We rent crop-spraying drones to farms and contractors, who use them hard and seldom gently.
We need a six-arm folding airframe with its spray tank and built-in power wiring. We add drives, pump, flight controller and battery.

1. Volume is 300 a year, at no more than €1,200 each.
2. The tank holds 16 litres (16 kg). Its opening is at least 85 mm, so that a can pours in without a funnel, and a gloved hand opens it.
3. Frame and empty tank weigh 8.0 kg at most, for a take-off mass of 35.8 kg.
4. Six rotors sit on a 1,620 mm circle, with 760 mm propellers and up to 159 N each. Our drive clamps over the last 40 mm of a round tube, 40 mm outside and 37 mm inside, with a 4 mm cross bolt 23 mm from its end. The rotor's axis is 45 mm beyond that end.
5. One person folds and opens it without tools. Folded, before drives are fitted, it stays within 1,150 × 1,050 mm, and 720 mm high, for our van racks.
6. It survives a 2 g landing at full mass (700 N), also with one side touching first. It stands loaded on a 20° slope, with 160 mm free under the tank's plumbing.
7. The battery is 44.4 V, 4.8 kg and 160 × 200 × 85 mm, with two 25 mm straps of its own and a QS12 plug.
8. Each drive draws 25 A, and 80 A for 10 s, through an XT90 plug.
9. Our pump fixes under the tank with four M5 screws, 72 × 42 mm apart. It draws through 8 mm hose, and the same hose runs out along every arm.
10. Pesticide, liquid fertiliser and daily hosing down must not harm it, and the electrics stay dry.
11. A depot fitter changes a damaged arm with hand tools within an hour.

**Design reasoning**

**Where the rotor's moment goes**

The rotor circle sets the first load. One rotor lifts 159 N at 810 mm from the centre, and the drive fixes the tube at 40 × 37 mm. A side arm leaves its clamp 107 mm out, so its root carries 159 × 0.703 = 112 N m. The tube's section modulus is 1,683 mm³, which gives 66 MPa, and about 73 where a corner arm's root is drilled; plain carbon tube bears several times that. But at a hole's edge the stress is three times as high or more, and the lay-up isn't fixed yet, so the maker must show the strength there. The clamps need thought too.

I make the body a flat box: two 2 mm plates, 50 mm apart, with the arms clamped between them. A corner arm has two 10 mm clamps, 72 mm apart. The outer one takes 159 × 0.664 / 0.072 + 159 = 1.6 kN. At the side arms the canopy is drawn in to 113 mm from the centre, so a second clamp at 146 mm would stand outside it. There I use one clamp 45 mm long with screw rows 35 mm apart. The couple rises to 3.4 kN, or 1.7 kN on each M4 screw, about 190 MPa. A bonded aluminium liner backs the tube there. In every clamp, screws from both plates enter the tube as pegs, so the arm can't slide or turn if the grip relaxes.

The plates could be carbon laminate, at 1.6 g/cm³ against 2.7. The price aim decides for laser-cut 6061, and I pay for that in mass.

**A fold that thrust can't work**

Open, the tube tips lie on a 1,530 mm circle, so the arms must fold well inward. Arms that fold down on horizontal pivots would fit the footprint, but then thrust drives the hinge against its stop with 159 × 0.326 = 52 N m, and a hard landing jolts the arm toward folded, where only the lock resists. With vertical pivots thrust has no lever about the fold.

Each arm swings 120° and lies along one side of the hexagon formed by the hinges. That side is as long as the pivot's radius. At 405 mm, half the rotor's radius, a folded rotor would land on the next hinge. At 484 mm the outer part is 326 mm to the rotor and clears it.

The knuckle has a 14 mm tongue between two ears on a 4 mm steel pin. A latch lever would be quicker, but its play grows with wear, and rental units see a lot of folding. I choose a sleeve that screws on an M50 × 1.5 ring and draws the halves together on a 45° cone. At its thinnest loaded section, 54 mm outside and 50.4 mm inside, 52 N m gives 14 MPa. It slides 21 mm and only then turns for 10 mm, so it needs under 7 turns; threaded all the way it would need 21. Hard anodising keeps it from galling. In flight only friction keeps it tight; if vibration can slacken it, it needs a catch, and a shake test must settle that.

The motor leads run through the knuckle in a 23 mm passage, which also passes their XT90 socket. A loom therefore comes ready-made and is drawn through the arm. A rubber anchor grips it on the moving side, a guide lets it slide on the fixed side, and slack lies in the inner tube. Two polyurethane washers brake the fold.

**Hanging the tank from the legs**

Height and ground clearance leave 560 mm for canopy, battery and tank. I put the battery in a tray on top of the tank, under the body, which keeps both near the centre. From the pad to the lower plate there are 131 mm for an 85 mm pack.

Legs screwed to the lower plate are the obvious choice. But at its flanks the plate ends inside x = 143 mm, above the tank's ledges, which reach 179 mm. Legs dropped straight from there would pass through the tank. So four 20 mm slotted rails run from arm to arm on saddles strapped under the tubes, and the legs hang from those at x = 165, y = 145 mm. The tank hangs on two bent tubes between the legs. In a landing its weight goes straight down the legs; in flight it pulls on the arms 235 mm out, which relieves their roots. The rails' free slots take aerials.

The legs are 22 × 1.5 mm tube, with a modulus of 464 mm³. If one side lands first, two legs share 700 N. With the foot 159 mm aside of the leg's top, 350 × 159 / 464 = 120 MPa in plain tube, and about 140 MPa at the tank holder's cross hole. 6061-T6 yields at about 240.

**Made three hundred times**

The tank is rotomoulded in 3 mm HDPE; a blow mould is hard to pay back at this number. Such a mould holds only about 0.8 mm, so the hangers have slots and the battery plate has wide holes. Sixteen M5 inserts sit in blind bosses, so no fixing pierces the wall. The necks are turned and spin welded on. The canopy is vacuum-formed ASA over a one-sided tool. Plates, gaskets, bungs and foam pad are laser cut; clamps, saddles and mounts are milled; hinge parts are turned and milled; legs and hangers are bent. The comb that keeps the battery leads off the clamps is printed. Grommets, hose clips and the looms' guides and anchors are moulded. Carbon tubes, pins, screws, seals, arm ties and connectors are bought. Screws are stainless, and aluminium is anodised except for the battery plate and its spacers.

Two 8 AWG leads for each pole run from the battery plug to a board in the middle of the body, with six XT90 sockets. The flight supply has no fuse, as one that blew would drop the aircraft. Controller and pump are to have one each, of 3 and 5 A; these and the controller's XT30 aren't in the model yet.

Assembly starts with the lower plate: saddles, board and plugs, then the arms laid on their pegs and capped, the upper plate, and the canopy from above. The landing gear is strapped on from below, and the tank comes last.

**Against the brief**

- Volume and price: not costed; parts, tooling and labour for 300 a year must be priced against €1,200. Aluminium plates, the rotomoulded tank, the formed canopy and the laser-cut parts serve the price.
- 16 litres: about 16.2 to the brim by estimate; to be tested by filling. Opening: met, 97 mm against 85. Cap by gloved hand: to be tested.
- 8.0 kg: missed. I estimate 9.7 kg with the wiring, which also puts take-off mass near 37.5 kg and a 2 g landing near 735 N. The two plates weigh about 0.6 kg, of which carbon would save only 0.24, and I can't show that lighter milled parts would save the other 1.5. So I ask the buyer: is 9.7 kg acceptable, or will he pay for both, though they may not reach 8.0 kg?
- Rotors: met, 1,620 mm circle, neighbours 810 mm apart, 50 mm between propellers. The drive's seat is as asked. Thrust: to be tested under load. The clamp screws' 190 MPa stands against 450 if they are class A2-70, and the sleeve's 14 against 240. The root caps, 5 mm thick over the tube and drilled there, have yet to be worked out.
- Folding without tools: met by layout, as sleeves and ties work by hand. Folded size: met, about 1,045 × 940 mm against 1,150 × 1,050. Height: met, under 646 mm against 720.
- Landing: to be tested. The sums hold for two legs, with about 147 MPa at 735 N against 240, but not for one: 700 N on a single corner would yield the leg at its hole, so the legs need a thicker wall. How the legs' splay loads rails and tank also needs a drop test.
- Slope: met. The feet bear 248 mm fore and aft and 285 mm sideways; even with the mass as high as the arms, 567 mm, and 30 mm off centre, it tips at 21°.
- Clearance: met, 188 mm under the outlet elbow, and 180 with the skids' foam crushed flat. The pump may hang 60 mm below the tank's keel.
- Battery: met for size, plug and straps: the plate is 188 × 204 mm, and its four 30 mm slots take the two 25 mm straps.
- Current: connector ratings met, 250 A (500 A for 10 s) at the battery against 150 and 480, and 90 A at each drive against 80. Heating of leads and board is to be tested.
- Pump screws and hose: met, four M5 inserts 72 × 42 mm apart and an elbow for 8 mm hose, with two hose clips under each arm.
- Chemicals and hosing: to be tested. Ammonia from fertiliser can crack the tank's brass inserts, which should become stainless. The body is sealed at rim, arms and ports, and the tubes drain.
- Arm change in an hour: to be tested. With the upper plate off it would take about 50 screws, 38 of them in that plate. So the plate has holes that let a key slacken the clamp screws, and the tube is drawn out endwise with the plate on. That leaves about 16: four each for canopy, pegs, clamps and saddle straps. At two minutes a screw, out and in, they take 32.

One more weak spot matters to a rental fleet: the hinge doesn't latch a folded arm. The washers hold it on gentle tilts only, so arms must be tied for rough transport, as a loose one can strike or pinch whoever carries the frame. Each inner tube therefore has a hook-and-loop tie, 20 mm wide and 500 mm long. Its first turn runs through its own eye and stays on the tube; the rest goes round the same arm's folded outer tube, just beyond the sleeve's stop collar, and sticks to itself. A turn on each tube and the 103 mm between them take 355 mm, which leaves 145 to stick; the next arm's tube is too far off. For flight all of it is wound on its own tube and pressed down, as a loose end could reach a propeller. Whether it still holds when muddy is to be tested.

Release waits for shaking a folded frame with drives on, for the sums, changes, prices and tests above and for the buyer's answer on mass.

design.py (build123d, millimetres) builds the pieces and their assembly, and ends with product, the parts list, where each made piece names the folder of its shop programs. Its other words: bodies: what moves as one, the first standing still; joins: how the copies of a body hold; joints: a tree, each at 0 in the pose drawn; holds_by: the pair that keeps a setting, or hand, or load; stops: copies that meet at the end of a range; cables: drawn only; order: each copy with the way it comes from, and how far; show: about six seconds of the product at work; comes_out: pulls right out; carries: the load of its use; yearly: how many are made in a year; spec: the ratings, loads, sizes and flows of such a product; tools: tool points with their payload. Part 1 of 3:

FILE: design.py
"""Six-arm folding frame of a 16 litre spray drone. The nose, with the filler, points to -y."""
import functools
import math

from build123d import *


# Arms. A size that ends in _R is a distance from the body's centre along an arm.
ARM_Z = 567
ARM_ANGLES = range(0, 360, 60)
TUBE_D, TUBE_BORE = 40, 37
ROOT_R, SIDE_ROOT_R = 66, 62  # where the corner and the side tubes begin
PIVOT_R, TIP_R = 484, 765
TIP_HOLE_D, TIP_HOLE_R = 4, 742
DRAIN_D, INNER_DRAIN_R, OUTER_DRAIN_R = 3, 400, 570  # wash water leaves each tube by its underside
BAND_RS = (348, 716)
BAND_D, BAND_W = 43, 7
CLIP_D, CLIP_BORE, CLIP_DROP, CLIP_STEM = 13, 8, 31, 4  # for 8 mm spray hose
CLIP_GAP, CLIP_FLARE = 5, 25  # the throat, and the lean of each lip
STRETCH, GRIP = 1, 0.4  # by which rubber is smaller than its tube, or larger than its bore
GROMMET_D, GROMMET_T, GROMMET_NECK_D, GROMMET_NECK = 52, 3.5, 44, 4
TIE_R, TIE_D, TIE_W = 411, 54, 20  # where the folded arm's tie begins, and its size when wound up for flight

# Holes for screws
M3, M4, M5 = 3, 4, 5
M3_FREE, M4_FREE, M5_FREE = 3.4, 4.5, 5.5
M3_CORE, M4_CORE = 2.5, 3.3
PEG_D = 4.2  # takes the tip of an M4 screw
TAPPING_D, TAPPING_L, TAPPING_PILOT = 2.9, 9.5, 2.3  # screws for plastics
SUNK_HEAD, SINK = 2.24 * M3, 0.3  # ISO 10642, and how far it lies under the surface
LEAD_IN = 0.4
RUN_OUT = 0.4  # by which a thread's relief is wider than the thread

# Folding hinge. A size that ends in _X is measured along the arm from the pivot.
FOLD = 120
PIVOT_Y, PIVOT_D, PIVOT_L, PIVOT_PILOT = 15.5, 4, 26, 3.5  # the pin stands on the step to its pilot hole
PIVOT_PRESS, PIVOT_PLAY = 0.01, 0.03
SPOT_D, SPOT_Z = 8, PIVOT_L / 2  # flat from which the pivot is drilled
FRICTION_D, WASHER_T, WASHER_SEAT_D, WASHER_SEAT = 9, 1, 10.6, 0.75  # a friction washer in each face of the lug, squeezed to 0.8
SOCKET_D, NECK_D = 43, 46
SOCKET_BORE, PASSAGE_D, PASSAGE_EDGE = TUBE_D + 0.15, 23, 1  # an XT90, 22 over its corners, goes through the passage
MOUTH_D, MOUTH_ROUND = 33, 4.5  # the tongue's bell mouth, which runs out into the lug
GUIDE_X, GUIDE_SEAT_D = -10, 25  # the step in the fixed half on which the loom's guide stops
FUNNEL_X, FUNNEL_STEP_D, FUNNEL_D = 12, 27, 36  # the step in the moving half behind which its anchor snaps
FIXED_X, SOCKET_SCREW_X = -52, -42
INNER_END_X, OUTER_END_X = -12, 20  # where the tubes bottom
RING_D, RING_PITCH, RING_X, RING_END_X, RING_EDGE = 50, 1.5, -18, -2, 1  # thread M50 x 1.5
RING_PLAY = 0.25  # by which the ring's thread is cut under size, so that it runs by hand after anodising
NOTCH_X, FACE_X = -9, 7
TONGUE_H, TONGUE_PLAY, LUG_R = 14, 0.1, 6
FORK_RAMP, FORK_RAMP_ANGLE = 0.6, 30  # leads the tongue and its washers in between the ears
FLANK_X, FLANK_BLEND = 15, 5  # the tongue's flat, which lands on a bevel of the notch when the arm is folded
RELIEF_Y, RELIEF_ANGLE = 8.5, 52  # bevel that clears the ring when the arm is folded
FLANGE_D, FLANGE_X, FLANGE_END_X = 48, 20, 26  # its back is a 45 degree cone, on which the sleeve centres
SLEEVE_D, SLEEVE_L, SLEEVE_X = 54, 47, 19  # its grip has a fine knurl
LIP_D, LIP_W, LIP_RUN = 56, 3, 2  # the raised rim at its mouth
SLEEVE_TAPER, SLEEVE_END_D = 6, 46
SLEEVE_THREAD, SLEEVE_RELIEF, SLEEVE_SHOULDER = 12, 4, 38
SLEEVE_BORE, SLEEVE_REAR_BORE = FLANGE_D + 0.5, SOCKET_D + 0.2
SEAL_CORD, GROOVE_D, GROOVE_W, GROOVE_AT = 1.5, 45.5, 2, 43.5  # O-ring 43 x 1.5
COLLAR_D, COLLAR_L = 48, 10
COLLAR_X = SLEEVE_X + SLEEVE_L
COLLAR_SCREW_X = COLLAR_X + COLLAR_L / 2
SLEEVE_TRAVEL = SLEEVE_X + SLEEVE_SHOULDER - FLANGE_END_X
SOCKET_SCREWS, COLLAR_SCREWS = (0, 90, 180, 270), (90, 270)  # about the arm, from the top
LINER_D, LINER_BORE, LINER_L = TUBE_BORE - 0.3, 28, 8
DOWEL_D, DOWEL_L, DOWEL_SINK, DOWEL_ANGLE = 2, 5, 0.1, 135  # places and clocks what is bonded inside a tube

# Centre body. Heights are measured from the arms' axes.
PLATE_T = 2
CLAMP_W, CLAMP_T, CLAMP_H, CLAMP_GAP, CLAMP_SCREW_Y = 58, 10, 25, 0.6, 24.5
CLAMP_BORE_D, CLAMP_SEAT = 7.4, 8  # the caps' screws are sunk to this height
LID_SCREW_Y, LID_TAP, LID_DRILL = 15.5, 7.2, 9  # the upper plate's screws in the caps
CORNER_CLAMP_RS, CLAMP_ROUND = (74, 146), 3  # their upright edges are rounded, as leads pass them
SIDE_CLAMP_L, WAIST_W, RIDGE_W, WAIST_H, WAIST_CORNER = 45, 46, 30, 17, 6  # a side arm lies in one long clamp
SIDE_CLAMP_R, SIDE_CLAMP_ENDS = SIDE_ROOT_R + SIDE_CLAMP_L / 2, (-(SIDE_CLAMP_L - CLAMP_T) / 2, (SIDE_CLAMP_L - CLAMP_T) / 2)
ROOT_LINER_BORE, ROOT_LINER_L, ROOT_LINER_RIM, ROOT_LINER_RIM_D = 34, 60, 1.5, 39.5
POST_D, POST_R, POST_TAP, POST_DRILL, POST_ANGLES = 8, 105, 10, 13, (30, 150, 210, 330)
RIM_GAP, RIM_SEAL_T, RIM_SEAL_FOOT, RIM_SEAL_FOOT_T = 2, 2.7, 4, 1.5  # between the lower plate and the canopy
UPPER_OUTLINE = [(47, -151), (105, -118), (107, -40)]  # one quarter
PLATE_CORNER, HATCH_R = 8, 60  # the board passes through the hatch
WINDOW_W, WINDOW_L, WINDOW_Y = 56, 48, 112
ARM_WINDOW_W, ARM_WINDOW_L = 36, 46
PORT_D, PORT_PITCH, PORT_Y = 16, 26, -150  # five cable ports and a vent in the floor of the nose
PORT_FLANGE_D, PORT_FLANGE, PORT_BARB, PORT_BORE, PORT_SKIN = 21, 2, 0.7, 12, 0.8  # membrane grommet M16
BREATHER_THREAD, BREATHER_PITCH, BREATHER_STUD, BREATHER_AF, BREATHER_H = 12, 1.5, 10, 17, 5  # M12 x 1.5
BREATHER_HOLE, BREATHER_BORE, BREATHER_WINDOW = 12.3, 7, 2
BRACKET_T, BRACKET_W, BRACKET_FOOT, BRACKET_H = 3, 10, 18, 18
BRACKET_HOLE = 12  # from the heel; the canopy's screws go in from below
BRACKET_LEAN, BRACKET_SET = 5, 0.15  # the upright lies against the skirt where that begins to curve in

# Power wiring
BOARD_R, BOARD_T, BOARD_CORNER, BOARD_HOLE_D, BOARD_SCREW_R = 58, 2, 8, 3.2, 55
STANDOFF_L, STANDOFF_AF = 10, 5.5
XT90_W, XT90_T, XT90_PITCH, XT90_BASE, XT90_NOSE, XT90_PLUG, XT90_SKIN = 21, 10.3, 11, 9, 11, 21, 1  # XT90
XT90_R, XT90_PIN, XT90_HOLE, XT90_KEY, XT90_CORNER, XT90_OUTLET = 30, 4.5, 6, 3, 1.5, 16
XH_PITCH, XH_T, XH_H, XH_PLUG, XH_SKIN, XH_GRIP, XH_R = 2.5, 5.8, 7, 8, 0.8, 0.04, 47  # JST XH
SIGNAL_PINS, THROTTLE_PINS, CONTROLLER_Y = 3, 9, -84
BATTERY = dict(y=132, w=46, t=24, key=6, high=14, drop=8, pitch=22, pin=12, flange=66, screw=28, male=True)
PUMP = dict(y=160, w=15.6, t=8, key=2.5, high=10, drop=4, pitch=7.2, pin=3.5, flange=34, screw=12.5, male=False)
CONNECTOR_FLANGE, CONNECTOR_RIM, CONNECTOR_CORNER, CONNECTOR_PLAY, CONNECTOR_SKIN = 6, 2, 3, 0.5, 1.5
BATTERY_PAD, BATTERY_SLOT_W, BATTERY_SLOT_PITCH = (7, 47), 4.5, 10  # a slot in the board takes both leads of a pole
PUMP_PAD_Y, PUMP_PAD_PITCH, PUMP_HOLE = 14, 5, 1.4
BATTERY_LEAD, MOTOR_LEAD, PUMP_LEAD, SIGNAL_LEAD, BRAID_D = 6.8, 4.2, 2.3, 3, 11  # 8, 12 and 18 AWG, three cores, and the loom's sleeve
LEAD_BEND, LEAD_LANE, LEAD_PINCH = 21, 4.6, 0.8  # the keeper presses each pole's pair of leads down by the last
LEAD_LEVEL = BATTERY["high"] - CLAMP_H + LEAD_BEND  # of the lower two battery leads
COMB_W, COMB_L, COMB_Y, COMB_SCREW_X, COMB_CORNER = 34, 8, 90, 12.5, 1.5
COMB_NOSE_W, COMB_NOSE_Y, COMB_NOSE_Z, COMB_RELIEF = 20, 69, -6, 1  # its nose lines the gap between the rear root clamps
COMB_SLOT, COMB_SLOT_CORNER = BATTERY_LEAD + LEAD_PINCH, 2  # the pinched leads have room to bulge
COMB_ARCH_Z, KEEPER_T = 4, 2.5
COMB_TOP = LEAD_LEVEL + 1.5 * BATTERY_LEAD - LEAD_PINCH
BOARD_Z = -CLAMP_H + STANDOFF_L
BOARD_TOP = BOARD_Z + BOARD_T

# Arm looms
ARM_LEADS = ((MOTOR_LEAD, 60), (MOTOR_LEAD, -60), (SIGNAL_LEAD, 180))  # size, and place about the arm from the top
BUNDLE_R, BRAID_FROM, BRAID_TO = 2.8, 430, 520
SAG_R, SAG = 77, 8  # slack by which a motor plug lifts off the board
BUNG_R, BUNG_T, BUNG_HOLE_R, BUNG_SLIT, BUNG_SQUEEZE = 112, 4, 8, 0.8, 1.5
SLACK_FROM, SLACK_STEP, SLACK_BOWS, SLACK_SWAY = 160, 46, 6, 12  # 38 mm snake in the inner tube while the arm is open; folding draws 33 out
GUIDE_BORE, GUIDE_MOUTH, GUIDE_HEAD, GUIDE_NOSE, GUIDE_BARB, GUIDE_SLIT = 14, 20, 2.5, 3.5, 0.6, 1.2
ANCHOR_X, ANCHOR_NOSE, ANCHOR_BARB, ANCHOR_ROUND, ANCHOR_SLIT = 8, 5, 1.5, 2.5, 2
TAIL_FROM, TAIL_PITCH, TAIL_TURNS, TAIL_R, TAIL_FAN = 586, 50, 2, 14, 32  # 90 mm to spare, so that the socket can be drawn out of the tip
TIP_SOCKET_R, TIP_SOCKET_Y, TIP_SOCKET_Z = 695, -0.9, -11.3  # it lies on the floor of the bore, with room for a drive's plug inside the cross bolt

# Canopy: the right half of three rings (x, y, z), from nose to tail.
CANOPY_T, CANOPY_RIM, CANOPY_EASE = 2, -27, 9
SKIRT_LEAN = 3  # draft
NOSE_CORNER, FLANK_CORNER, BAY_X = (44, 184), (138, 94), 113
CHEEK = tuple((a + b) / 2 for a, b in zip(NOSE_CORNER, FLANK_CORNER))
CANOPY_EAVE = [(0, -190, 10), (NOSE_CORNER[0], -NOSE_CORNER[1], 12), (CHEEK[0], -CHEEK[1], 38), (FLANK_CORNER[0], -FLANK_CORNER[1], 18),
               (139, -76, 18), (BAY_X, -55, 36), (BAY_X, -44, 36), (BAY_X, 44, 36), (BAY_X, 55, 36),
               (143, 78, 28), (*FLANK_CORNER, 30), (*CHEEK, 42), (*NOSE_CORNER, 16), (0, 190, 14)]
CANOPY_SHOULDER = [(0, -154, 49), (36, -144, 52), (70, -114, 62), (99, -80, 54), (102, -62, 54), (97, -40, 55), (97, -31, 54),
                   (102, 35, 49), (103, 44, 49), (128, 72, 48), (130, 94, 48), (85, 134, 52), (41, 174, 41), (0, 180, 39)]
CANOPY_CREST = [(0, -110, 76), (29, -104, 77), (48, -86, 79), (58, -70, 79), (63, -50, 78), (68, -25, 73), (69, -18, 71),
                (78, 28, 62), (78, 35, 60), (86, 66, 55), (86, 94, 55), (64, 126, 55), (36, 158, 50), (0, 164, 50)]
CROWN_Z, CROWN_SLOPE, CROWN_RINGS = 67, 0.09, (0.6, 0.3)
SKIRT_SLOPE = math.tan(math.radians(SKIRT_LEAN))

# Saddles and rails. "Along" is measured on a rail from its middle, "out" from the body's centre square to it.
SADDLE_R, SADDLE_L, SADDLE_W, SADDLE_H = 235, 34, 58, 24
STRAP_GAP = 1  # it stays open: 0.3 N m on each screw pulls 500 N, and the lugs come down by less than 0.2
STRAP_W, STRAP_T, STRAP_X, STRAP_SCREW_Y = 8, 2, 8, 25.5
STRAP_LUG_Z, STRAP_BLEND = 7, 2.5  # the top of the solid lugs, and their blend into the band
STRAP_TAP, STRAP_DRILL = 9, 11
RAIL, RAIL_L, RAIL_OUT, RAIL_Z, RAIL_ANGLE = 20, 168, 215, -11.5, 30  # 20 x 20 profile, slot 6
# The buyer's compass mast, aerials and radar go on the rails, by T-nuts in the free length of their slots.
RAIL_SLOT, RAIL_LIP, RAIL_ROOM, RAIL_CORE, RAIL_WEB, RAIL_BORE, RAIL_CORNER = 6, 1.8, 11, 8, 1.6, 4.2, 1.5
RAIL_SCREW, FORK_TIP, FORK_END, FORK_CORNER = 77, 69, 87, 3  # along
FORK_W, FORK_OUT = RAIL + 0.2, 15  # between the cheeks, and from the rail's middle to their outsides

# Landing gear
LEG_ALONG, LEG_SCREW = 43, 11
LEG_D, LEG_WALL, LEG_BEND = 22, 1.5, 44
LEG_X = RAIL_OUT * math.cos(math.radians(RAIL_ANGLE)) - LEG_ALONG * math.sin(math.radians(RAIL_ANGLE))
LEG_Y = RAIL_OUT * math.sin(math.radians(RAIL_ANGLE)) + LEG_ALONG * math.cos(math.radians(RAIL_ANGLE))
MOUNT_L, MOUNT_FLOOR, MOUNT_D, MOUNT_DEPTH, MOUNT_BOLT = 36, 4, 26, 38, 22
FIT = 0.2  # a tube's play in its socket
POST_NUT_D, POST_NUT_L, POST_NUT_HEAD, POST_NUT_TAP = 5, 25, 9, 14  # M4 sleeve nut
LEG_TOP = ARM_Z + RAIL_Z - RAIL / 2 - MOUNT_FLOOR
KNEE_Z, SKID_X, SKID_Y = 458, 285, 311
FOAM_D, FOAM_REACH = 38, 142
SKID_Z = FOAM_D / 2
LONG_FOOT_Y, SHORT_FOOT_Y = 55, 135  # where the feet end
SPLICE_D, SPLICE_BORE, SPLICE_L = LEG_D - 2 * LEG_WALL - 0.3, 16, 60
SKID_COLLAR_D, SKID_COLLAR_L, EAR_W, EAR_REACH, EAR_SCREW, EAR_SLIT, EAR_ANGLE = 32, 20, 12, 23, 19.5, 1.5, 25
EAR_CORNER, EAR_BLEND = 1, 3
HANGER_D, HANGER_WALL, HANGER_Z, HANGER_STEP = 18, 2, 421, 36
HANGER_BEND = 2 * HANGER_D  # the tightest that the tube bears
HOLDER_D, HOLDER_H, HOLDER_ROOF, HOLDER_WEB, HOLDER_BLEND = 22, 22, 2.5, 14, 5
HOLDER_TOP = LEG_TOP - MOUNT_DEPTH
HOLDER_SCREW_Z = HOLDER_TOP - HOLDER_H / 2
HANGER_Y, HANGER_TOP = LEG_Y - HANGER_STEP, HOLDER_TOP - HOLDER_ROOF
HANGER_SCREWS, HANGER_ACCESS_D = (-57, -36, 36, 57), 9.5  # the heads lie inside the tube, clear of the arm above
HANGER_SLOT_W, HANGER_SLOT_RUN = 6, 2  # each screw has 1.5 of play each way along the hanger, for the tank's shrinkage
HANGER_SOLE = HANGER_D / 2 - 0.6  # a flat under the tube bears on the inserts' heads

# Tank. Heights are measured from the top of its ledges.
TANK_WALL, TANK_EDGE, TANK_BLEND, FEATURE_DEPTH = 3, 12, 6, 60
INSERT_D, INSERT_L, INSERT_RIM_D, INSERT_RIM = 7.2, 8.5, 10, 1  # M5 heat-set insert, across the roots of its knurl
CORE_D, CORE_L, CORE_END = INSERT_D - 0.1, 11, 3  # the pin that moulds its closed boss
PUMP_SCREW_X, PUMP_SCREW_YS = 36, (101, 143)  # on the keel, for the pump's foot plate
TANK_Z = HANGER_Z - HANGER_SOLE - INSERT_RIM
TANK_SECTION = [(140, 23), (159, -14), (134, -135), (45, -164)]  # right half (x, z)
TANK_SIDE = [(-240, 40), (-240, -76), (-120, -178), (150, -178), (204, -82), (122, 40)]  # (y, z)
TANK_CHIN, TANK_CHEEK, TANK_BROW, TANK_FOOT = (57, -227, -84), (141, -167, -101), (150, -138, 6), (56, -145, -158)
NOSE_D, NOSE_Y, NOSE_Z, NOSE_TILT, NOSE_LOW, NOSE_SLOPE, NOSE_DRAFT = 120, -251, 32, 6, -77, 19, 1
TRAY_W, TRAY_FRONT, TRAY_BACK, TRAY_Z, TRAY_DRAFT, TRAY_EDGE = 196, -128, 96, -12, 15, 10
STRAPWAY = [(30, -15), (78, -15), (95, 50), (13, 50)]  # (x, z), through the tray's rear wall and below its floor, which it drains
STRAPWAY_Y = 78  # where it begins
TUNNEL_W, TUNNEL = 130, [(-164, -200), (-166, -100), (-300, -55), (-300, -200)]  # (y, z), under the nose
KEEL_Z, KEEL_DRAFT, KEEL_CORNER = -183, 5, 14
KEEL = [(32, 2), (32, 85), (85, 85), (85, 160)]  # right half (x, y): sump and pump seat
LEDGE_W, LEDGE_L, LEDGE_H, LEDGE_CORNER, LEDGE_DRAFT = 358, 206, 22, 22, 2
PANEL_X, PANEL_L, PANEL_TOP, PANEL_LEAN, PANEL_SPLAY, POCKET_EDGE = 139, 176, -34, 12, 35, 8
TRAY_PLATE_W, TRAY_PLATE_L, TRAY_PLATE_T, TRAY_SCREW_X, TRAY_SCREW_Y = 188, 204, 1.5, 76, 80
TRAY_SLOT_W, TRAY_SLOT_L, TRAY_SLOT_X, TRAY_SLOT_PITCH, TRAY_SLOTS, TRAY_SLOT_ANGLE = 9, 62, 35, 20, 8, 25
WEBBING_W, WEBBING_L, WEBBING_X, WEBBING_Y = 4, 30, 87, 45  # slots for 25 mm battery straps
TRAY_LIFT = 3  # the straps pass under the plate
TRAY_HOLE_D, TRAY_SPACER_D = 7.5, 12  # each screw has 1.25 of play all round, for the tank's shrinkage
TRAY_PAD_W, TRAY_PAD_T, TRAY_PAD_NOTCH = 168, 4, 15  # the pack lies on foam, above the screws' heads
TRAY_Y = (TRAY_FRONT + TRAY_BACK) / 2

# Filler and outlet. Heights are measured from the tank's skin, outward.
FILLER = dict(thread=112, root=108, pitch=6, bore=97, hole=100, high=16, relief=4.5, rim=1, roof=3.5, cap=120, room=112.6,
              taper=0.5, bead=102, gasket=3, squeeze=1)  # trapezoid thread 112 x 6, its crest tapered for an easy start
OUTLET = dict(thread=48, root=46, pitch=1.5, bore=30, hole=36, high=13, relief=3, rim=1, roof=8, cap=58, room=48 + RUN_OUT,
              taper=0, bead=42, gasket=2, squeeze=0.3, play=0.3)  # M48 x 1.5, the neck's cut under size by its play
BEAD_W, BEAD_H, UNDERCUT = 0.8, 1, 0.4  # a narrow bead on each neck lets a hand seat the gasket
FLANK_ANGLE, GROOVE_ROOT, GROOVE_START = 30, 2, 2  # the filler neck's thread
RIDGE_D, RIDGE_FROM, RIDGE_TO, RIDGE_PLAY = 109, 3.5, 12.5, 0.05  # the cap's, between a plain pilot and a relief
OUTLET_Y = 36
CAP_DRAFT, CAP_EDGE, CAP_CHAMFER, FLUTES, FLUTE_D, FLUTE_DEPTH = 1, 2, 1, 12, 36, 1.5
CAP_PANEL_D, CAP_HUB_D, CAP_PANEL = 102, 24, 0.6  # the top is sunk between its rim and the vent's hub
VENT_D, VENT_H, VENT_STEM, VENT_BARB = 14, 2.5, 6, 0.7
STRAINER_D, STRAINER_SEAT, STRAINER_T, SUMP_H = 38, 38.4, 0.5, 2
STRAINER_HOLE, STRAINER_PITCH, STRAINER_RINGS = 1.5, 4, (8, 16, 24)  # holes in each ring
ELBOW_THREAD, ELBOW_PITCH, ELBOW_STUD = 13.16, 1.337, 6  # G1/4
ELBOW_AF, ELBOW_HEX, ELBOW_D, ELBOW_DROP, ELBOW_L, HOSE_D = 15, 3, 14, 11, 21, 8

FOOT = (Align.CENTER, Align.CENTER, Align.MIN)
HEAD = (Align.CENTER, Align.CENTER, Align.MAX)


def sin(angle):
    return math.sin(math.radians(angle))


def cos(angle):
    return math.cos(math.radians(angle))


def both_sides(half):
    """An outline from its right half."""
    return [*half, *((-x, y) for x, y in half[::-1])]


def four_ways(quarter):
    """An outline from its front right quarter."""
    return both_sides([*quarter, *((x, -y) for x, y in quarter[::-1])])


def turned(profile, axis=Axis.X):
    """A body of revolution from (place along the axis, diameter) points. A third number rounds that corner."""
    corners = [(at, d / 2) if axis == Axis.X else (d / 2, at) for at, d, *_ in profile]
    with BuildPart() as body:
        with BuildSketch(Plane.XZ) as section:
            Polygon(*corners, align=None)
            for corner, point in zip(corners, profile):
                if len(point) > 2:
                    fillet(section.vertices().sort_by_distance((*corner, 0))[0], point[2])
        revolve(axis=axis)
    return body.part


def bush(outside, bore, length, edge=LEAD_IN):
    """The profile of a ring from 0 to length, with its four edges broken."""
    return [(0, bore + 2 * edge), (0, outside - 2 * edge), (edge, outside), (length - edge, outside), (length, outside - 2 * edge),
            (length, bore + 2 * edge), (length - edge, bore), (edge, bore)]


def radial(x, angles):
    """Planes on the X axis that face outward; angle 0 is up."""
    return [Plane((x, 0, 0), x_dir=(1, 0, 0), z_dir=(0, -sin(a), cos(a))) for a in angles]


def bent_tube(corners, radius, outside, bore):
    with BuildPart() as tube:
        with BuildLine() as path:
            FilletPolyline(*corners, radius=radius)
        with BuildSketch(Plane(corners[0], z_dir=Vector(corners[1]) - Vector(corners[0]))):
            Circle(outside / 2)
            Circle(bore / 2, mode=Mode.SUBTRACT)
        sweep(path=path.wire())
    return tube.part


# ---------------------------------------------------------------- arms

def inner_tube(root_r, peg_rs):
    """Two pegs enter it in each root clamp, from above and below."""
    with BuildPart() as tube:
        with BuildSketch(Plane.YZ):
            Circle(TUBE_D / 2)
            Circle(TUBE_BORE / 2, mode=Mode.SUBTRACT)
        extrude(amount=PIVOT_R + INNER_END_X - root_r)
        with Locations(*radial(PIVOT_R + SOCKET_SCREW_X - root_r, SOCKET_SCREWS)):
            Cylinder(M3_FREE / 2, TUBE_D, align=FOOT, mode=Mode.SUBTRACT)
        with Locations(*radial(PIVOT_R + SOCKET_SCREW_X - root_r, [DOWEL_ANGLE])):
            Cylinder(DOWEL_D / 2, TUBE_D, align=FOOT, mode=Mode.SUBTRACT)
        with Locations(*((r - root_r, 0) for r in peg_rs)):
            Hole(PEG_D / 2, TUBE_D)
        with Locations((INNER_DRAIN_R - root_r, 0)):
            Cylinder(DRAIN_D / 2, TUBE_D, align=HEAD, mode=Mode.SUBTRACT)
    return tube.part


def make_side_tube():
    return inner_tube(SIDE_ROOT_R, [SIDE_CLAMP_R])


def make_corner_tube():
    return inner_tube(ROOT_R, CORNER_CLAMP_RS)


def make_outer_tube():
    """Its tip is the seat of a drive unit for 40 mm tube."""
    with BuildPart() as tube:
        with BuildSketch(Plane.YZ):
            Circle(TUBE_D / 2)
            Circle(TUBE_BORE / 2, mode=Mode.SUBTRACT)
        extrude(amount=TIP_R - PIVOT_R - OUTER_END_X)
        with Locations(*radial(COLLAR_SCREW_X - OUTER_END_X, COLLAR_SCREWS)):
            Cylinder(M3_FREE / 2, TUBE_D, align=FOOT, mode=Mode.SUBTRACT)
        with Locations(*radial(COLLAR_SCREW_X - OUTER_END_X, [DOWEL_ANGLE])):
            Cylinder(DOWEL_D / 2, TUBE_D, align=FOOT, mode=Mode.SUBTRACT)
        with Locations(*radial(TIP_HOLE_R - PIVOT_R - OUTER_END_X, [90])):
            Hole(TIP_HOLE_D / 2, TUBE_D)
        with Locations((OUTER_DRAIN_R - PIVOT_R - OUTER_END_X, 0)):
            Cylinder(DRAIN_D / 2, TUBE_D, align=HEAD, mode=Mode.SUBTRACT)
    return tube.part


FIXED_OUTSIDE = [(FIXED_X, SOCKET_D - 2 * LEAD_IN), (FIXED_X + LEAD_IN, SOCKET_D), (RING_X, SOCKET_D), (RING_X, RING_D - 2 * RING_EDGE),
                 (RING_X + RING_EDGE, RING_D), (RING_END_X - RING_EDGE, RING_D), (RING_END_X, RING_D - 2 * RING_EDGE), (RING_END_X, NECK_D),
                 (FACE_X - LEAD_IN, NECK_D), (FACE_X, NECK_D - 2 * LEAD_IN)]
FIXED_INSIDE = [(FIXED_X, SOCKET_BORE + 2 * LEAD_IN), (FIXED_X + LEAD_IN, SOCKET_BORE), (INNER_END_X, SOCKET_BORE),
                (INNER_END_X, PASSAGE_D), (GUIDE_X, PASSAGE_D), (GUIDE_X, GUIDE_SEAT_D),
                (FACE_X - PASSAGE_EDGE, GUIDE_SEAT_D), (FACE_X, GUIDE_SEAT_D + 2 * PASSAGE_EDGE)]
MOVING_END_X = COLLAR_X + COLLAR_L
MOVING_OUTSIDE = [(NOTCH_X, NECK_D - 2 * LEAD_IN), (NOTCH_X + LEAD_IN, NECK_D), (FLANGE_X, NECK_D), (FLANGE_X, FLANGE_D - 2 * LEAD_IN),
                  (FLANGE_X + LEAD_IN, FLANGE_D), (FLANGE_END_X, FLANGE_D), (FLANGE_END_X + (FLANGE_D - SOCKET_D) / 2, SOCKET_D),
                  (MOVING_END_X - LEAD_IN, SOCKET_D), (MOVING_END_X, SOCKET_D - 2 * LEAD_IN)]
MOVING_INSIDE = [(NOTCH_X, MOUTH_D + 2 * PASSAGE_EDGE), (NOTCH_X + PASSAGE_EDGE, MOUTH_D), (-LUG_R, MOUTH_D), (-LUG_R, PASSAGE_D, MOUTH_ROUND),
                 (FUNNEL_X, PASSAGE_D), (FUNNEL_X, FUNNEL_STEP_D), (OUTER_END_X, FUNNEL_D),
                 (OUTER_END_X, SOCKET_BORE), (MOVING_END_X - LEAD_IN, SOCKET_BORE), (MOVING_END_X, SOCKET_BORE + 2 * LEAD_IN)]
FOLD_STOP = Pos(0, PIVOT_Y) * Rot(0, 0, FOLD) * Pos(0, LUG_R)  # where the tongue's flat lies when the arm is folded


def make_fixed_half():
    ear, ramp = (TONGUE_H + TONGUE_PLAY) / 2, FORK_RAMP * cos(FORK_RAMP_ANGLE) / sin(FORK_RAMP_ANGLE)
    with BuildPart() as half:
        add(turned(FIXED_OUTSIDE + FIXED_INSIDE[::-1]))
        with BuildSketch(Plane.XZ):  # the notch
            Polygon((NOTCH_X, -ear), (FACE_X - ramp, -ear), (FACE_X, -ear - FORK_RAMP), (FACE_X, ear + FORK_RAMP), (FACE_X - ramp, ear), (NOTCH_X, ear),
                    align=None)
        extrude(amount=RING_D, both=True, mode=Mode.SUBTRACT)
        with Locations(FOLD_STOP):
            Box(RING_D, LUG_R, 2 * ear, align=(Align.MIN, Align.MAX, Align.CENTER), mode=Mode.SUBTRACT)
        with Locations((0, PIVOT_Y, SPOT_Z)):
            Cylinder(SPOT_D / 2, RING_D, align=FOOT, mode=Mode.SUBTRACT)
            Hole(PIVOT_PILOT / 2, RING_D)
            CounterSinkHole((PIVOT_D - PIVOT_PRESS) / 2, PIVOT_D / 2 + LEAD_IN, PIVOT_L, 90)
        with Locations(*radial(SOCKET_SCREW_X, SOCKET_SCREWS)):
            Cylinder(M3_FREE / 2, SOCKET_D, align=FOOT, mode=Mode.SUBTRACT)
    return half.part


def shoulder_cut():
    """What is taken off above and below the tongue."""
    run = RING_D / 2 - RELIEF_Y
    with BuildSketch() as cut:
        Polygon((NOTCH_X - 1, -RING_D / 2), (FACE_X, -RING_D / 2), (FACE_X, RELIEF_Y), (FACE_X + run * cos(RELIEF_ANGLE) / sin(RELIEF_ANGLE), RING_D / 2),
                (NOTCH_X - 1, RING_D / 2), align=None)
    return cut.sketch


WASHER_SEATS = [Pos(0, PIVOT_Y) * face * Pos(0, 0, TONGUE_H / 2 - WASHER_SEAT) for face in (Pos(), Rot(180, 0, 0))]


def make_moving_half():
    with BuildPart() as half:
        add(turned(MOVING_OUTSIDE + MOVING_INSIDE[::-1]))
        for side in (1, -1):
            with BuildSketch(Plane.XY.offset(side * TONGUE_H / 2)):
                add(shoulder_cut())
            extrude(amount=side * RING_D, mode=Mode.SUBTRACT)
        with BuildSketch():  # the lug is rounded about the pivot, and runs out into the flat
            Rectangle(RING_D, RING_D, align=(Align.MAX, Align.MIN))
            with Locations((-LUG_R, PIVOT_Y)):
                Rectangle(LUG_R, PIVOT_Y, align=(Align.MIN, Align.MAX), mode=Mode.SUBTRACT)
            with Locations((0, PIVOT_Y)):
                Circle(LUG_R, mode=Mode.SUBTRACT)
            with Locations((FLANK_X / 2, PIVOT_Y + LUG_R + FLANK_BLEND)):
                SlotCenterToCenter(FLANK_X, 2 * FLANK_BLEND)
        extrude(amount=NECK_D / 2, both=True, mode=Mode.SUBTRACT)
        with Locations((0, PIVOT_Y)):
            Hole((PIVOT_D + PIVOT_PLAY) / 2, RING_D)
        with Locations(*WASHER_SEATS):
            Cylinder(WASHER_SEAT_D / 2, WASHER_T, align=FOOT, mode=Mode.SUBTRACT)
        with Locations(*radial(COLLAR_SCREW_X, COLLAR_SCREWS)):
            Cylinder(M3_FREE / 2, SOCKET_D, align=FOOT, mode=Mode.SUBTRACT)
    return half.part


SLEEVE_OUTSIDE = [(0, LIP_D - 2 * LEAD_IN), (LEAD_IN, LIP_D), (LIP_W, LIP_D), (LIP_W + LIP_RUN, SLEEVE_D),
                  (SLEEVE_L - SLEEVE_TAPER, SLEEVE_D), (SLEEVE_L, SLEEVE_END_D)]
SLEEVE_CONE = [(SLEEVE_SHOULDER + (FLANGE_D - d) / 2, d) for d in (SLEEVE_BORE, SLEEVE_REAR_BORE)]


def make_lock_sleeve():
    relief_end = SLEEVE_THREAD + SLEEVE_RELIEF
    inside = [(0, RING_D + 2 * LEAD_IN), (LEAD_IN, RING_D), (SLEEVE_THREAD, RING_D), (SLEEVE_THREAD, RING_D + RUN_OUT), (relief_end, RING_D + RUN_OUT),
              (relief_end, SLEEVE_BORE), *SLEEVE_CONE, (SLEEVE_L, SLEEVE_REAR_BORE)]
    with BuildPart() as sleeve:
        add(turned(SLEEVE_OUTSIDE + inside[::-1]))
        with BuildSketch(Plane.YZ.offset(GROOVE_AT)):
            Circle(GROOVE_D / 2)
        extrude(amount=GROOVE_W, mode=Mode.SUBTRACT)
    return sleeve.part


def make_stop_collar():
    with BuildPart() as collar:
        add(turned(bush(COLLAR_D, SOCKET_D + FIT, COLLAR_L)))
        with Locations(*(p.offset(COLLAR_D / 2) for p in radial(COLLAR_L / 2, COLLAR_SCREWS))):
            CounterSinkHole(M3_FREE / 2, SUNK_HEAD / 2 + SINK, COLLAR_L, 90)
    return collar.part


def make_tube_liner():
    """The nut of the socket's or the collar's screws. It is bonded and dowelled in its tube before that goes into the hinge."""
    with BuildPart() as liner:
        add(turned(bush(LINER_D, LINER_BORE, LINER_L)))
        with Locations(*radial(LINER_L / 2, SOCKET_SCREWS)):
            Cylinder(M3 / 2, LINER_D, align=FOOT, mode=Mode.SUBTRACT)
        with Locations(*radial(LINER_L / 2, [DOWEL_ANGLE])):
            Cylinder((DOWEL_D - PIVOT_PRESS) / 2, LINER_D, align=FOOT, mode=Mode.SUBTRACT)
    return liner.part


ROOT_LINER_OUTSIDE = [(-ROOT_LINER_RIM, ROOT_LINER_RIM_D), (0, ROOT_LINER_RIM_D), (0, LINER_D), (ROOT_LINER_L - LEAD_IN, LINER_D),
                      (ROOT_LINER_L, LINER_D - 2 * LEAD_IN)]


def make_root_liner():
    """Bonded in the root of a side tube, it takes half the shear in the clamp and backs the pegs."""
    inside = [(-ROOT_LINER_RIM, ROOT_LINER_BORE + 2 * LEAD_IN), (LEAD_IN - ROOT_LINER_RIM, ROOT_LINER_BORE),
              (ROOT_LINER_L - LEAD_IN, ROOT_LINER_BORE), (ROOT_LINER_L, ROOT_LINER_BORE + 2 * LEAD_IN)]
    with BuildPart() as liner:
        add(turned(ROOT_LINER_OUTSIDE + inside[::-1]))
        with Locations((SIDE_CLAMP_L / 2, 0)):
            Hole(PEG_D / 2, TUBE_D)
    return liner.part


def bung(bore):
    """It goes over the leads by its slits, which shut and pinch them as it is pushed in. It anchors the loom, and shuts the arm off from the body."""
    with BuildPart() as disc:
        with BuildSketch():
            Circle((bore + BUNG_SQUEEZE) / 2)
            for d, angle in ARM_LEADS:
                with Locations(Rot(0, 0, 90 - angle) * Pos(BUNG_HOLE_R, 0)):
                    Circle(d / 2, mode=Mode.SUBTRACT)
                    Rectangle(bore / 2, BUNG_SLIT, align=(Align.MIN, Align.CENTER), mode=Mode.SUBTRACT)
        extrude(amount=BUNG_T)
    return disc.part


def make_side_bung():
    return bung(ROOT_LINER_BORE)


def make_corner_bung():
    return bung(TUBE_BORE)


def make_loom_guide():
    """A slit bush that snaps into the fixed half; Z runs outward from its step. The loom slides in it, clear of the ears and the notch's floor."""
    lip, neck, head = INNER_END_X - GUIDE_X, (PASSAGE_D + FIT) / 2, (GUIDE_SEAT_D - FIT) / 2
    end = lip - GUIDE_NOSE
    with BuildPart() as guide:
        with BuildSketch(Plane.XZ):
            with BuildLine():
                Polyline((GUIDE_MOUTH / 2, end), ((PASSAGE_D - STRETCH) / 2, end), (PASSAGE_D / 2 + GUIDE_BARB, lip), (neck, lip), (neck, 0), (head, 0),
                         (head, GUIDE_HEAD), (GUIDE_MOUTH / 2, GUIDE_HEAD))
                ThreePointArc((GUIDE_MOUTH / 2, GUIDE_HEAD), (GUIDE_BORE / 2, (GUIDE_HEAD + end) / 2), (GUIDE_MOUTH / 2, end))
            make_face()
        revolve(axis=Axis.Z)
        Box(GUIDE_SLIT, PASSAGE_D, PASSAGE_D, align=(Align.CENTER, Align.MIN, Align.CENTER), mode=Mode.SUBTRACT)
    return guide.part


def make_loom_anchor():
    """A slit bush that snaps behind the step in the moving half; Z runs outward from there. Its slit shuts, so that it grips the braid."""
    front, neck = ANCHOR_X - FUNNEL_X, PASSAGE_D + STRETCH
    with BuildPart() as anchor:
        add(turned([(front, BRAID_D, ANCHOR_ROUND), (front, neck), (0, neck), (0, PASSAGE_D + 2 * ANCHOR_BARB), (ANCHOR_NOSE, PASSAGE_D - STRETCH),
                    (ANCHOR_NOSE, BRAID_D, PASSAGE_EDGE)], Axis.Z))
        Box(ANCHOR_SLIT, PASSAGE_D, PASSAGE_D, align=(Align.CENTER, Align.MIN, Align.CENTER), mode=Mode.SUBTRACT)
    return anchor.part


def make_hose_band():
    throat, flare = math.sqrt(CLIP_BORE ** 2 - CLIP_GAP ** 2) / 2, CLIP_BORE * sin(CLIP_FLARE)
    with BuildPart() as band:
        with BuildSketch():
            Circle(BAND_D / 2)
            Rectangle(CLIP_STEM, CLIP_DROP, align=(Align.CENTER, Align.MAX))
            Circle((TUBE_D - STRETCH) / 2, mode=Mode.SUBTRACT)
            with Locations((0, -CLIP_DROP)):
                Circle(CLIP_D / 2)
                Circle(CLIP_BORE / 2, mode=Mode.SUBTRACT)
                Polygon(*both_sides([(CLIP_GAP / 2 + flare, -throat - CLIP_BORE * cos(CLIP_FLARE)), (CLIP_GAP / 2, -throat), (CLIP_GAP / 2, 0)]),
                        align=None, mode=Mode.SUBTRACT)
        extrude(amount=BAND_W / 2, both=True)
    return band.part


def skirt(angle):
    """Where the arm at this angle leaves the canopy, and the way that the skirt faces there, in the arm's own axes."""
    if angle % 180 == 0:
        facing, out = Vector(1, 0), BAY_X
    else:
        across = Vector(NOSE_CORNER[1] - FLANK_CORNER[1], FLANK_CORNER[0] - NOSE_CORNER[0]).normalized()
        out = across.dot(Vector(NOSE_CORNER))
        facing = Vector(math.copysign(across.X, cos(angle)), math.copysign(across.Y, sin(angle))).rotate(Axis.Z, -angle)
    return out / facing.X, Vector(facing.X, facing.Y, SKIRT_SLOPE).normalized()


def grommet_face(angle):
    """The plane of the skirt, in the grommet's axes."""
    skew = skirt(angle)[1].get_angle(Vector(1, 0, 0))
    return Plane((0, 0, 0), x_dir=(cos(skew), 0, -sin(skew)), z_dir=(sin(skew), 0, cos(skew)))


def grommet_plane(angle):
    """The grommet's axes, in the arm's."""
    r, facing = skirt(angle)
    return Plane((r, 0, 0), x_dir=(0, facing.Y, facing.Z), z_dir=(1, 0, 0))


def grommet(angle):
    face, seat = grommet_face(angle), grommet_plane(angle)
    tongue = [seat.to_local_coords(seat.origin + Vector(0, y, z)) for y, z in both_sides([((GROMMET_NECK_D + GRIP) / 2, z) for z in (CANOPY_RIM, 0)])]
    with BuildPart() as ring:
        Cylinder(GROMMET_D / 2, GROMMET_D)
        split(bisect_by=face)
        split(bisect_by=face.offset(GROMMET_T), keep=Keep.BOTTOM)
        fillet(ring.faces().filter_by(GeomType.PLANE).sort_by(Axis.Z)[-1].edges(), GROMMET_T / 2)
        with BuildPart():
            Cylinder(GROMMET_NECK_D / 2, GROMMET_D)
            split(bisect_by=face.offset(-GROMMET_NECK))
            split(bisect_by=face, keep=Keep.BOTTOM)
        with BuildPart():  # a tongue shuts the canopy's slot down to the rim's seal
            with BuildSketch():
                Polygon(*((p.X, p.Y) for p in tongue), align=None)
            extrude(amount=GROMMET_D / 2, both=True)
            split(bisect_by=face.offset(-CANOPY_T))
            split(bisect_by=face, keep=Keep.BOTTOM)
        Hole((TUBE_D - STRETCH) / 2, GROMMET_D)
    return ring.part


def make_side_grommet():
    return grommet(0)


def make_corner_grommet():
    return grommet(60)


def make_mirrored_grommet():
    return mirror(grommet(60), Plane.XZ)


# ---------------------------------------------------------------- centre body

CLAMP_PLACES = [Rot(0, 0, a) * Pos(r, 0) for a in ARM_ANGLES if a % 180 for r in CORNER_CLAMP_RS]
SIDE_CLAMP_PLACES = [Rot(0, 0, a) * Pos(SIDE_CLAMP_R, 0) for a in ARM_ANGLES if a % 180 == 0]
PEG_PLACES = CLAMP_PLACES + SIDE_CLAMP_PLACES
CLAMP_ROWS = [Rot(0, 0, a) * Pos(r, 0) for a in ARM_ANGLES for r in (CORNER_CLAMP_RS if a % 180 else [SIDE_CLAMP_R + x for x in SIDE_CLAMP_ENDS])]
CLAMP_SCREWS, LID_SCREWS = ([p * Pos(0, side * y) for p in CLAMP_ROWS for side in (-1, 1)] for y in (CLAMP_SCREW_Y, LID_SCREW_Y))
POSTS = [Rot(0, 0, a) * Pos(POST_R, 0) for a in POST_ANGLES]
STANDOFFS = [Rot(0, 0, a) * Pos(BOARD_SCREW_R, 0) for a in POST_ANGLES]
NOSE_FACET = (NOSE_CORNER[0] / 2, (CANOPY_EAVE[0][1] - NOSE_CORNER[1]) / 2)  # its middle
NOSE_SWEEP = math.degrees(math.atan2(-CANOPY_EAVE[0][1] - NOSE_CORNER[1], NOSE_CORNER[0]))
BRACKET_HEEL = CLAMP_H * SKIRT_SLOPE - CANOPY_T + BRACKET_SET
BRACKETS = [Rot(0, 0, a) * Pos(side * NOSE_FACET[0], NOSE_FACET[1]) * Rot(0, 0, side * NOSE_SWEEP - 90) * Pos(BRACKET_HEEL, 0)
            for a in (0, 180) for side in (-1, 1)]
CANOPY_SCREWS = [p * Pos(-BRACKET_HOLE, 0) for p in BRACKETS]
CONNECTOR_SCREWS = [Pos(side * plug["screw"], plug["y"]) for plug in (BATTERY, PUMP) for side in (-1, 1)]
COMB_SCREWS = [Pos(side * COMB_SCREW_X, COMB_Y) for side in (-1, 1)]
BREATHER = Pos(0, PORT_Y + PORT_PITCH)
PORTS = [Pos(column * PORT_PITCH, PORT_Y + row * PORT_PITCH) for row, columns in enumerate(((-1, 0, 1), (-1, 1))) for column in columns]


def panel_outline(size, skin):
    """Two corners of a panel connector are cut off, as its key."""
    with BuildSketch() as outline:
        Rectangle(size["w"] - 2 * skin, size["t"] - 2 * skin)
        chamfer(outline.vertices().group_by(Axis.X)[0], size["key"] - 0.6 * skin)
    return outline.sketch


def rim_outline(inset):
    """The canopy's rim, so far inside its outer face."""
    return Face(Pos(0, 0, -CANOPY_RIM) * Wire([Edge.make_bezier(*arc) for arc in spans(canopy_net(inset)[0], True)]))


def make_lower_plate():
    """It follows the canopy's rim, and is the floor of the closed body."""
    windows = [panel_outline(plug, -CONNECTOR_PLAY) for plug in (BATTERY, PUMP)]
    with BuildPart() as plate:
        extrude(rim_outline(CANOPY_T + RIM_GAP), amount=PLATE_T, clean=False)
        with BuildSketch():
            with Locations(*CLAMP_SCREWS, *PEG_PLACES, *POSTS):
                Circle(M4_FREE / 2)
            with Locations(*STANDOFFS, *CANOPY_SCREWS, *CONNECTOR_SCREWS, *COMB_SCREWS):
                Circle(M3_FREE / 2)
            with Locations(*PORTS):
                Circle(PORT_D / 2)
            with Locations(BREATHER):
                Circle(BREATHER_HOLE / 2)
            for plug, window in zip((BATTERY, PUMP), windows):
                with Locations((0, plug["y"])):
                    add(window)
        extrude(amount=PLATE_T, clean=False, mode=Mode.SUBTRACT)
    return plate.part


def make_rim_seal():
    """An angle of sponge, stuck under the lower plate's margin. The canopy's drafted skirt wedges down over it."""
    edge = CANOPY_T + RIM_GAP
    with BuildPart() as seal:
        extrude(Pos(0, 0, -RIM_SEAL_FOOT_T) * rim_outline(edge - RIM_SEAL_T), amount=RIM_SEAL_FOOT_T + PLATE_T, clean=False)
        extrude(rim_outline(edge), amount=PLATE_T, clean=False, mode=Mode.SUBTRACT)
        extrude(rim_outline(edge + RIM_SEAL_FOOT), amount=-RIM_SEAL_FOOT_T, clean=False, mode=Mode.SUBTRACT)
    return seal.part


def make_upper_plate():
    """The flight controller is stuck on its nose. The clamp screws' key passes through it, so that an arm is changed with the plate on."""
    with BuildPart() as plate:
        with BuildSketch() as outline:
            Polygon(*four_ways(UPPER_OUTLINE), align=None)
            RegularPolygon(HATCH_R, 6, major_radius=False, rotation=30, mode=Mode.SUBTRACT)
            with Locations((0, WINDOW_Y)):
                Rectangle(WINDOW_W, WINDOW_L, mode=Mode.SUBTRACT)
            with Locations(*(Rot(0, 0, a) * Pos(sum(CORNER_CLAMP_RS) / 2, 0) for a in ARM_ANGLES if a % 180)):
                Rectangle(ARM_WINDOW_L, ARM_WINDOW_W, mode=Mode.SUBTRACT)
            fillet(outline.vertices(), PLATE_CORNER)
            with Locations(*LID_SCREWS, *CLAMP_SCREWS, *PEG_PLACES, *POSTS):
                Circle(M4_FREE / 2, mode=Mode.SUBTRACT)
        extrude(amount=PLATE_T)
    return plate.part


def clamp_outline():
    """Half of a root clamp, seen along the arm."""
    with BuildSketch() as outline:
        with Locations((0, CLAMP_GAP / 2)):
            Rectangle(CLAMP_W, CLAMP_H - CLAMP_GAP / 2, align=(Align.CENTER, Align.MIN))
        Circle(TUBE_D / 2, mode=Mode.SUBTRACT)
    return outline.sketch

def clamp_half(length, rows, cap):
    """The saddle is tapped for the screws of the lower plate and of the cap; the cap for those of the upper plate. Each has a peg in its middle."""
    with BuildPart() as half:
        with BuildSketch(Plane.YZ):
            add(clamp_outline())
        extrude(amount=length / 2, both=True)
        if len(rows) > 1:  # a long clamp is waisted between its ends
            for width, height in ((WAIST_W, 0), (RIDGE_W, WAIST_H)):
                with BuildSketch(Plane.XY.offset(height)):
                    with GridLocations(0, width + CLAMP_W, 1, 2):
                        RectangleRounded(length - 2 * CLAMP_T, CLAMP_W, WAIST_CORNER)
                extrude(amount=CLAMP_H, mode=Mode.SUBTRACT)
        else:
            fillet(half.edges().filter_by(Axis.Z).filter_by(lambda e: abs(e.center().Y) > CLAMP_SCREW_Y), CLAMP_ROUND)
        Hole(M4 / 2, CLAMP_W)
        with Locations(*((x, 0, CLAMP_H) for x in rows)):
            with GridLocations(0, 2 * CLAMP_SCREW_Y, 1, 2):
                if cap:
                    CounterBoreHole(M4_FREE / 2, CLAMP_BORE_D / 2, CLAMP_H - CLAMP_SEAT, CLAMP_H)
                else:
                    Hole(M4 / 2, CLAMP_H)
            if cap:
                with GridLocations(0, 2 * LID_SCREW_Y, 1, 2):
                    Hole(M4 / 2, LID_TAP)
                    Hole(M4_CORE / 2, LID_DRILL)
    return half.part


def make_root_saddle():
    return clamp_half(CLAMP_T, [0], False)


def make_root_cap():
    return clamp_half(CLAMP_T, [0], True)


def make_long_saddle():
    return clamp_half(SIDE_CLAMP_L, SIDE_CLAMP_ENDS, False)


def make_long_cap():
    return clamp_half(SIDE_CLAMP_L, SIDE_CLAMP_ENDS, True)


def make_spacer_post():
    with BuildPart() as post:
        Cylinder(POST_D / 2, 2 * CLAMP_H)
        chamfer(post.edges().filter_by(GeomType.CIRCLE), LEAD_IN)
        with Locations(Pos(0, 0, CLAMP_H), Pos(0, 0, -CLAMP_H) * Rot(180, 0, 0)):
            Hole(M4 / 2, POST_TAP)
            Hole(M4_CORE / 2, POST_DRILL)
    return post.part


def make_canopy_bracket():
    """Its origin is the heel. The upright is bonded inside the skirt, and the foot stands on the lower plate."""
    with BuildPart() as bracket:
        with BuildSketch(Plane.XZ):
            with BuildLine():
                FilletPolyline((-BRACKET_FOOT, 0), (0, 0), (-BRACKET_H * sin(BRACKET_LEAN), BRACKET_H * cos(BRACKET_LEAN)), radius=2 * BRACKET_T)
                offset(amount=BRACKET_T, side=Side.LEFT)
            make_face()
        extrude(amount=BRACKET_W / 2, both=True)
        with Locations((-BRACKET_HOLE, 0)):
            Hole(M3 / 2, 2 * BRACKET_T)
    return bracket.part


def make_power_board():
    with BuildPart() as board:
        with BuildSketch() as outline:
            RegularPolygon(BOARD_R, 6, major_radius=False, rotation=30)
            fillet(outline.vertices(), BOARD_CORNER)
            with Locations(*STANDOFFS):
                Circle(BOARD_HOLE_D / 2, mode=Mode.SUBTRACT)
            with PolarLocations(XT90_R, len(ARM_ANGLES)):
                with GridLocations(0, XT90_PITCH, 1, 2):
                    Circle(XT90_HOLE / 2, mode=Mode.SUBTRACT)
            with Locations(*both_sides([BATTERY_PAD])):
                SlotCenterToCenter(BATTERY_SLOT_PITCH, BATTERY_SLOT_W, rotation=90, mode=Mode.SUBTRACT)
            with Locations((0, PUMP_PAD_Y)):
                with GridLocations(PUMP_PAD_PITCH, 0, 3, 1):
                    Circle(PUMP_HOLE / 2, mode=Mode.SUBTRACT)
        extrude(amount=BOARD_T)
    return board.part


def comb_outline():
    """The comb and its keeper, seen from above."""
    with BuildSketch() as outline:
        with Locations((0, COMB_Y)):
            Rectangle(COMB_W, COMB_L)
            Rectangle(COMB_NOSE_W, COMB_Y - COMB_NOSE_Y, align=(Align.CENTER, Align.MAX))
        fillet(outline.vertices().filter_by(lambda v: v.Y > COMB_NOSE_Y + 1), COMB_CORNER)
    return outline.sketch


def make_lead_comb():
    """It stands astride the pump's leads, and has a slot for each pole of the battery. Its nose keeps them all off the root clamps."""
    front, depth = COMB_Y - COMB_L / 2 - COMB_CORNER, 2 * CLAMP_H
    with BuildPart() as comb:
        extrude(Pos(0, 0, -CLAMP_H) * comb_outline(), amount=CLAMP_H + COMB_TOP)
        with Locations((0, front, COMB_NOSE_Z)):
            Box(COMB_W, COMB_Y, CLAMP_H, align=(Align.CENTER, Align.MAX, Align.MAX), mode=Mode.SUBTRACT)
        with BuildSketch(Plane.XZ):
            with Locations((0, COMB_ARCH_Z - depth / 2)):
                RectangleRounded(2 * LEAD_LANE + COMB_SLOT, depth, COMB_SLOT / 2)
        extrude(amount=-2 * COMB_Y, mode=Mode.SUBTRACT)
        for relief, reach in ((0, 2 * COMB_Y), (COMB_RELIEF, front)):  # the slots are deeper in the nose, where the leads turn down to the board
            with BuildSketch(Plane.XZ):
                with Locations(*both_sides([(LEAD_LANE, LEAD_LEVEL - BATTERY_LEAD / 2 - relief + depth / 2)])):
                    RectangleRounded(COMB_SLOT, depth, COMB_SLOT_CORNER)
            extrude(amount=-reach, mode=Mode.SUBTRACT)
        with Locations(*(p * end for p in COMB_SCREWS for end in (Pos(0, 0, COMB_TOP), Pos(0, 0, -CLAMP_H) * Rot(180, 0, 0)))):
            Hole(TAPPING_PILOT / 2, TAPPING_L)
    return comb.part


def make_lead_keeper():
    """It shuts the comb's slots, and pinches the battery's leads in them."""
    with BuildPart() as keeper:
        extrude(comb_outline(), amount=KEEPER_T)
        with Locations(*COMB_SCREWS):
            Hole(M3_FREE / 2, 2 * KEEPER_T)
    return keeper.part


def eased(points, closed):
    """Cuts each corner off a chain of points."""
    out = []
    for a, b in zip(points, points[1:] + points[:1] if closed else points[1:]):
        step = (b - a) * min(0.25, CANOPY_EASE / (b - a).length)
        out += [a + step, b - step]
    return out if closed else [points[0], *out[1:-1], points[-1]]


def canopy_net(inset):
    """Rings of control points from the rim to the crown, inset from the outside."""
    eave, shoulder, crest = ([Vector(p) for p in half] + [Vector(-x, y, z) for x, y, z in half[-2:0:-1]]
                             for half in (CANOPY_EAVE, CANOPY_SHOULDER, CANOPY_CREST))

    def on_skirt(k, z):
        """A corner of the skirt, whose faces all lean alike."""
        before, after = (Vector(b.Y - a.Y, a.X - b.X).normalized() for a, b in ((eave[k - 1], eave[k]), (eave[k], eave[(k + 1) % len(eave)])))
        return Vector(eave[k].X, eave[k].Y, z) - (before + after) * (z * SKIRT_SLOPE / (1 + before.dot(after)))

    crown = [[Vector(p.X * k, p.Y * k, CROWN_Z - CROWN_SLOPE * p.Y * k) for p in crest] for k in CROWN_RINGS]
    ribs = zip([on_skirt(k, CANOPY_RIM) for k in range(len(eave))], [on_skirt(k, p.Z) for k, p in enumerate(eave)], shoulder, crest, *crown)
    rings = [eased(list(ring), True) for ring in zip(*(eased(list(rib), False) for rib in ribs))]

    def heading(a, b, c):
        return (b - a).normalized() + (c - b).normalized()

    def outward(i, j):
        along = heading(rings[i][j - 1], rings[i][j], rings[i][(j + 1) % len(rings[i])])
        if i == len(rings) - 1:
            return Vector(0, CROWN_SLOPE, 1).normalized()
        return along.cross(heading(*(ring[j] for ring in rings[i - 1:i + 2])) if i else Vector(0, 0, 1)).normalized()

    return [[p - outward(i, j) * inset for j, p in enumerate(ring)] for i, ring in enumerate(rings)]


def spans(points, closed):
    """The three control points of each arc that rounds a chain of points."""
    middles = [(a + b) / 2 for a, b in zip(points[-1:] + points, points + points[:1])]
    if not closed:
        middles[1], middles[-2] = points[0], points[-1]
    arcs = list(zip(middles, points, middles[1:]))
    return arcs if closed else arcs[1:-1]


@functools.cache
def canopy_skin(inset):
    """Smooth patches over the net, with the flat of the crown, and the wire of their rim."""
    around = [spans(ring, True) for ring in canopy_net(inset)]
    patches = [Face.make_bezier_surface([list(arc) for arc in patch])
               for strip in zip(*around) for patch in zip(*(spans(list(rib), False) for rib in zip(*strip)))]
    rim, crown = (Wire([Edge.make_bezier(*arc) for arc in around[end]]) for end in (0, -1))
    return [*patches, Face(crown)], rim


def make_canopy():
    (outside, outer_rim), (inside, inner_rim) = canopy_skin(0), canopy_skin(CANOPY_T)
    with BuildPart() as canopy:
        add(Solid(Shell([*outside, *inside, Face(outer_rim, [inner_rim])])))
        for angle in ARM_ANGLES:  # open below, so that the canopy lifts off
            with BuildSketch(Plane.YZ.rotated((0, 0, angle)).offset(skirt(angle)[0])):
                with Locations((0, -GROMMET_NECK_D / 2)):
                    SlotCenterToCenter(GROMMET_NECK_D, GROMMET_NECK_D, rotation=90)
            extrude(amount=GROMMET_NECK_D / 2, both=True, mode=Mode.SUBTRACT)
    return canopy.part


# ---------------------------------------------------------------- rails and landing gear

def rail_plane(side):
    """From a saddle: the middle of the rail on that side (1 anticlockwise), with z outward and x along the rail toward the saddle."""
    out = Vector(cos(RAIL_ANGLE), side * sin(RAIL_ANGLE))
    return Plane(out * RAIL_OUT + Vector(-SADDLE_R, 0, RAIL_Z), x_dir=(sin(RAIL_ANGLE), -side * cos(RAIL_ANGLE), 0), z_dir=out)


def saddle_outline(sides):
    """A block with a fork for each rail, seen from above."""
    def corners(side, start, end, inner, outer):
        spots = [rail_plane(side).from_local_coords((along, 0, out)) for along, out in ((start, inner), (end, inner), (end, outer), (start, outer))]
        return [(p.X, p.Y) for p in spots[::side]]

    with BuildSketch() as outline:
        Rectangle(SADDLE_L, SADDLE_W)
        for side in sides:
            outer, inner = (rail_plane(side).from_local_coords((FORK_TIP, 0, out)) for out in (FORK_OUT, -FORK_OUT))
            way = rail_plane(side).x_dir
            root = outer + way * ((SADDLE_L / 2 - outer.X) / way.X)
            heel = inner + way * ((-SADDLE_L / 2 - inner.X) / way.X)
            Polygon(*[(p.X, p.Y) for p in (inner, heel, Vector(-SADDLE_L / 2, 0), Vector(SADDLE_L / 2, 0), root, outer)][::side], align=None)
            with BuildSketch(mode=Mode.SUBTRACT) as fork:
                Polygon(*corners(side, 0, FORK_END, -FORK_W / 2, FORK_W / 2), align=None)
                fillet(fork.vertices(), FORK_CORNER)
            armpit = outer + way * ((side * SADDLE_W / 2 - outer.Y) / way.Y)
            fillet([outline.vertices().sort_by_distance((p.X, p.Y))[0] for p in (armpit, heel)], FORK_CORNER)
    return outline.sketch


STRAP_SCREWS = [(x, y) for x in (-STRAP_X, STRAP_X) for y in (-STRAP_SCREW_Y, STRAP_SCREW_Y)]


def saddle(sides):
    with BuildPart() as block:
        extrude(saddle_outline(sides), amount=SADDLE_H, dir=(0, 0, -1))
        Cylinder(TUBE_D / 2, 2 * SADDLE_L, rotation=(0, 90, 0), mode=Mode.SUBTRACT)
        with Locations(*STRAP_SCREWS):
            Hole(M3 / 2, STRAP_TAP)
            Hole(M3_CORE / 2, STRAP_DRILL)
        for side in sides:
            with Locations(rail_plane(side).location * Pos(RAIL_SCREW, 0)):
                Cylinder(M4_FREE / 2, RAIL, align=FOOT, mode=Mode.SUBTRACT)
                Cylinder(M4 / 2, RAIL, align=HEAD, mode=Mode.SUBTRACT)
    return block.part


def make_side_saddle():
    return saddle((1, -1))


def make_left_saddle():
    return saddle((1,))
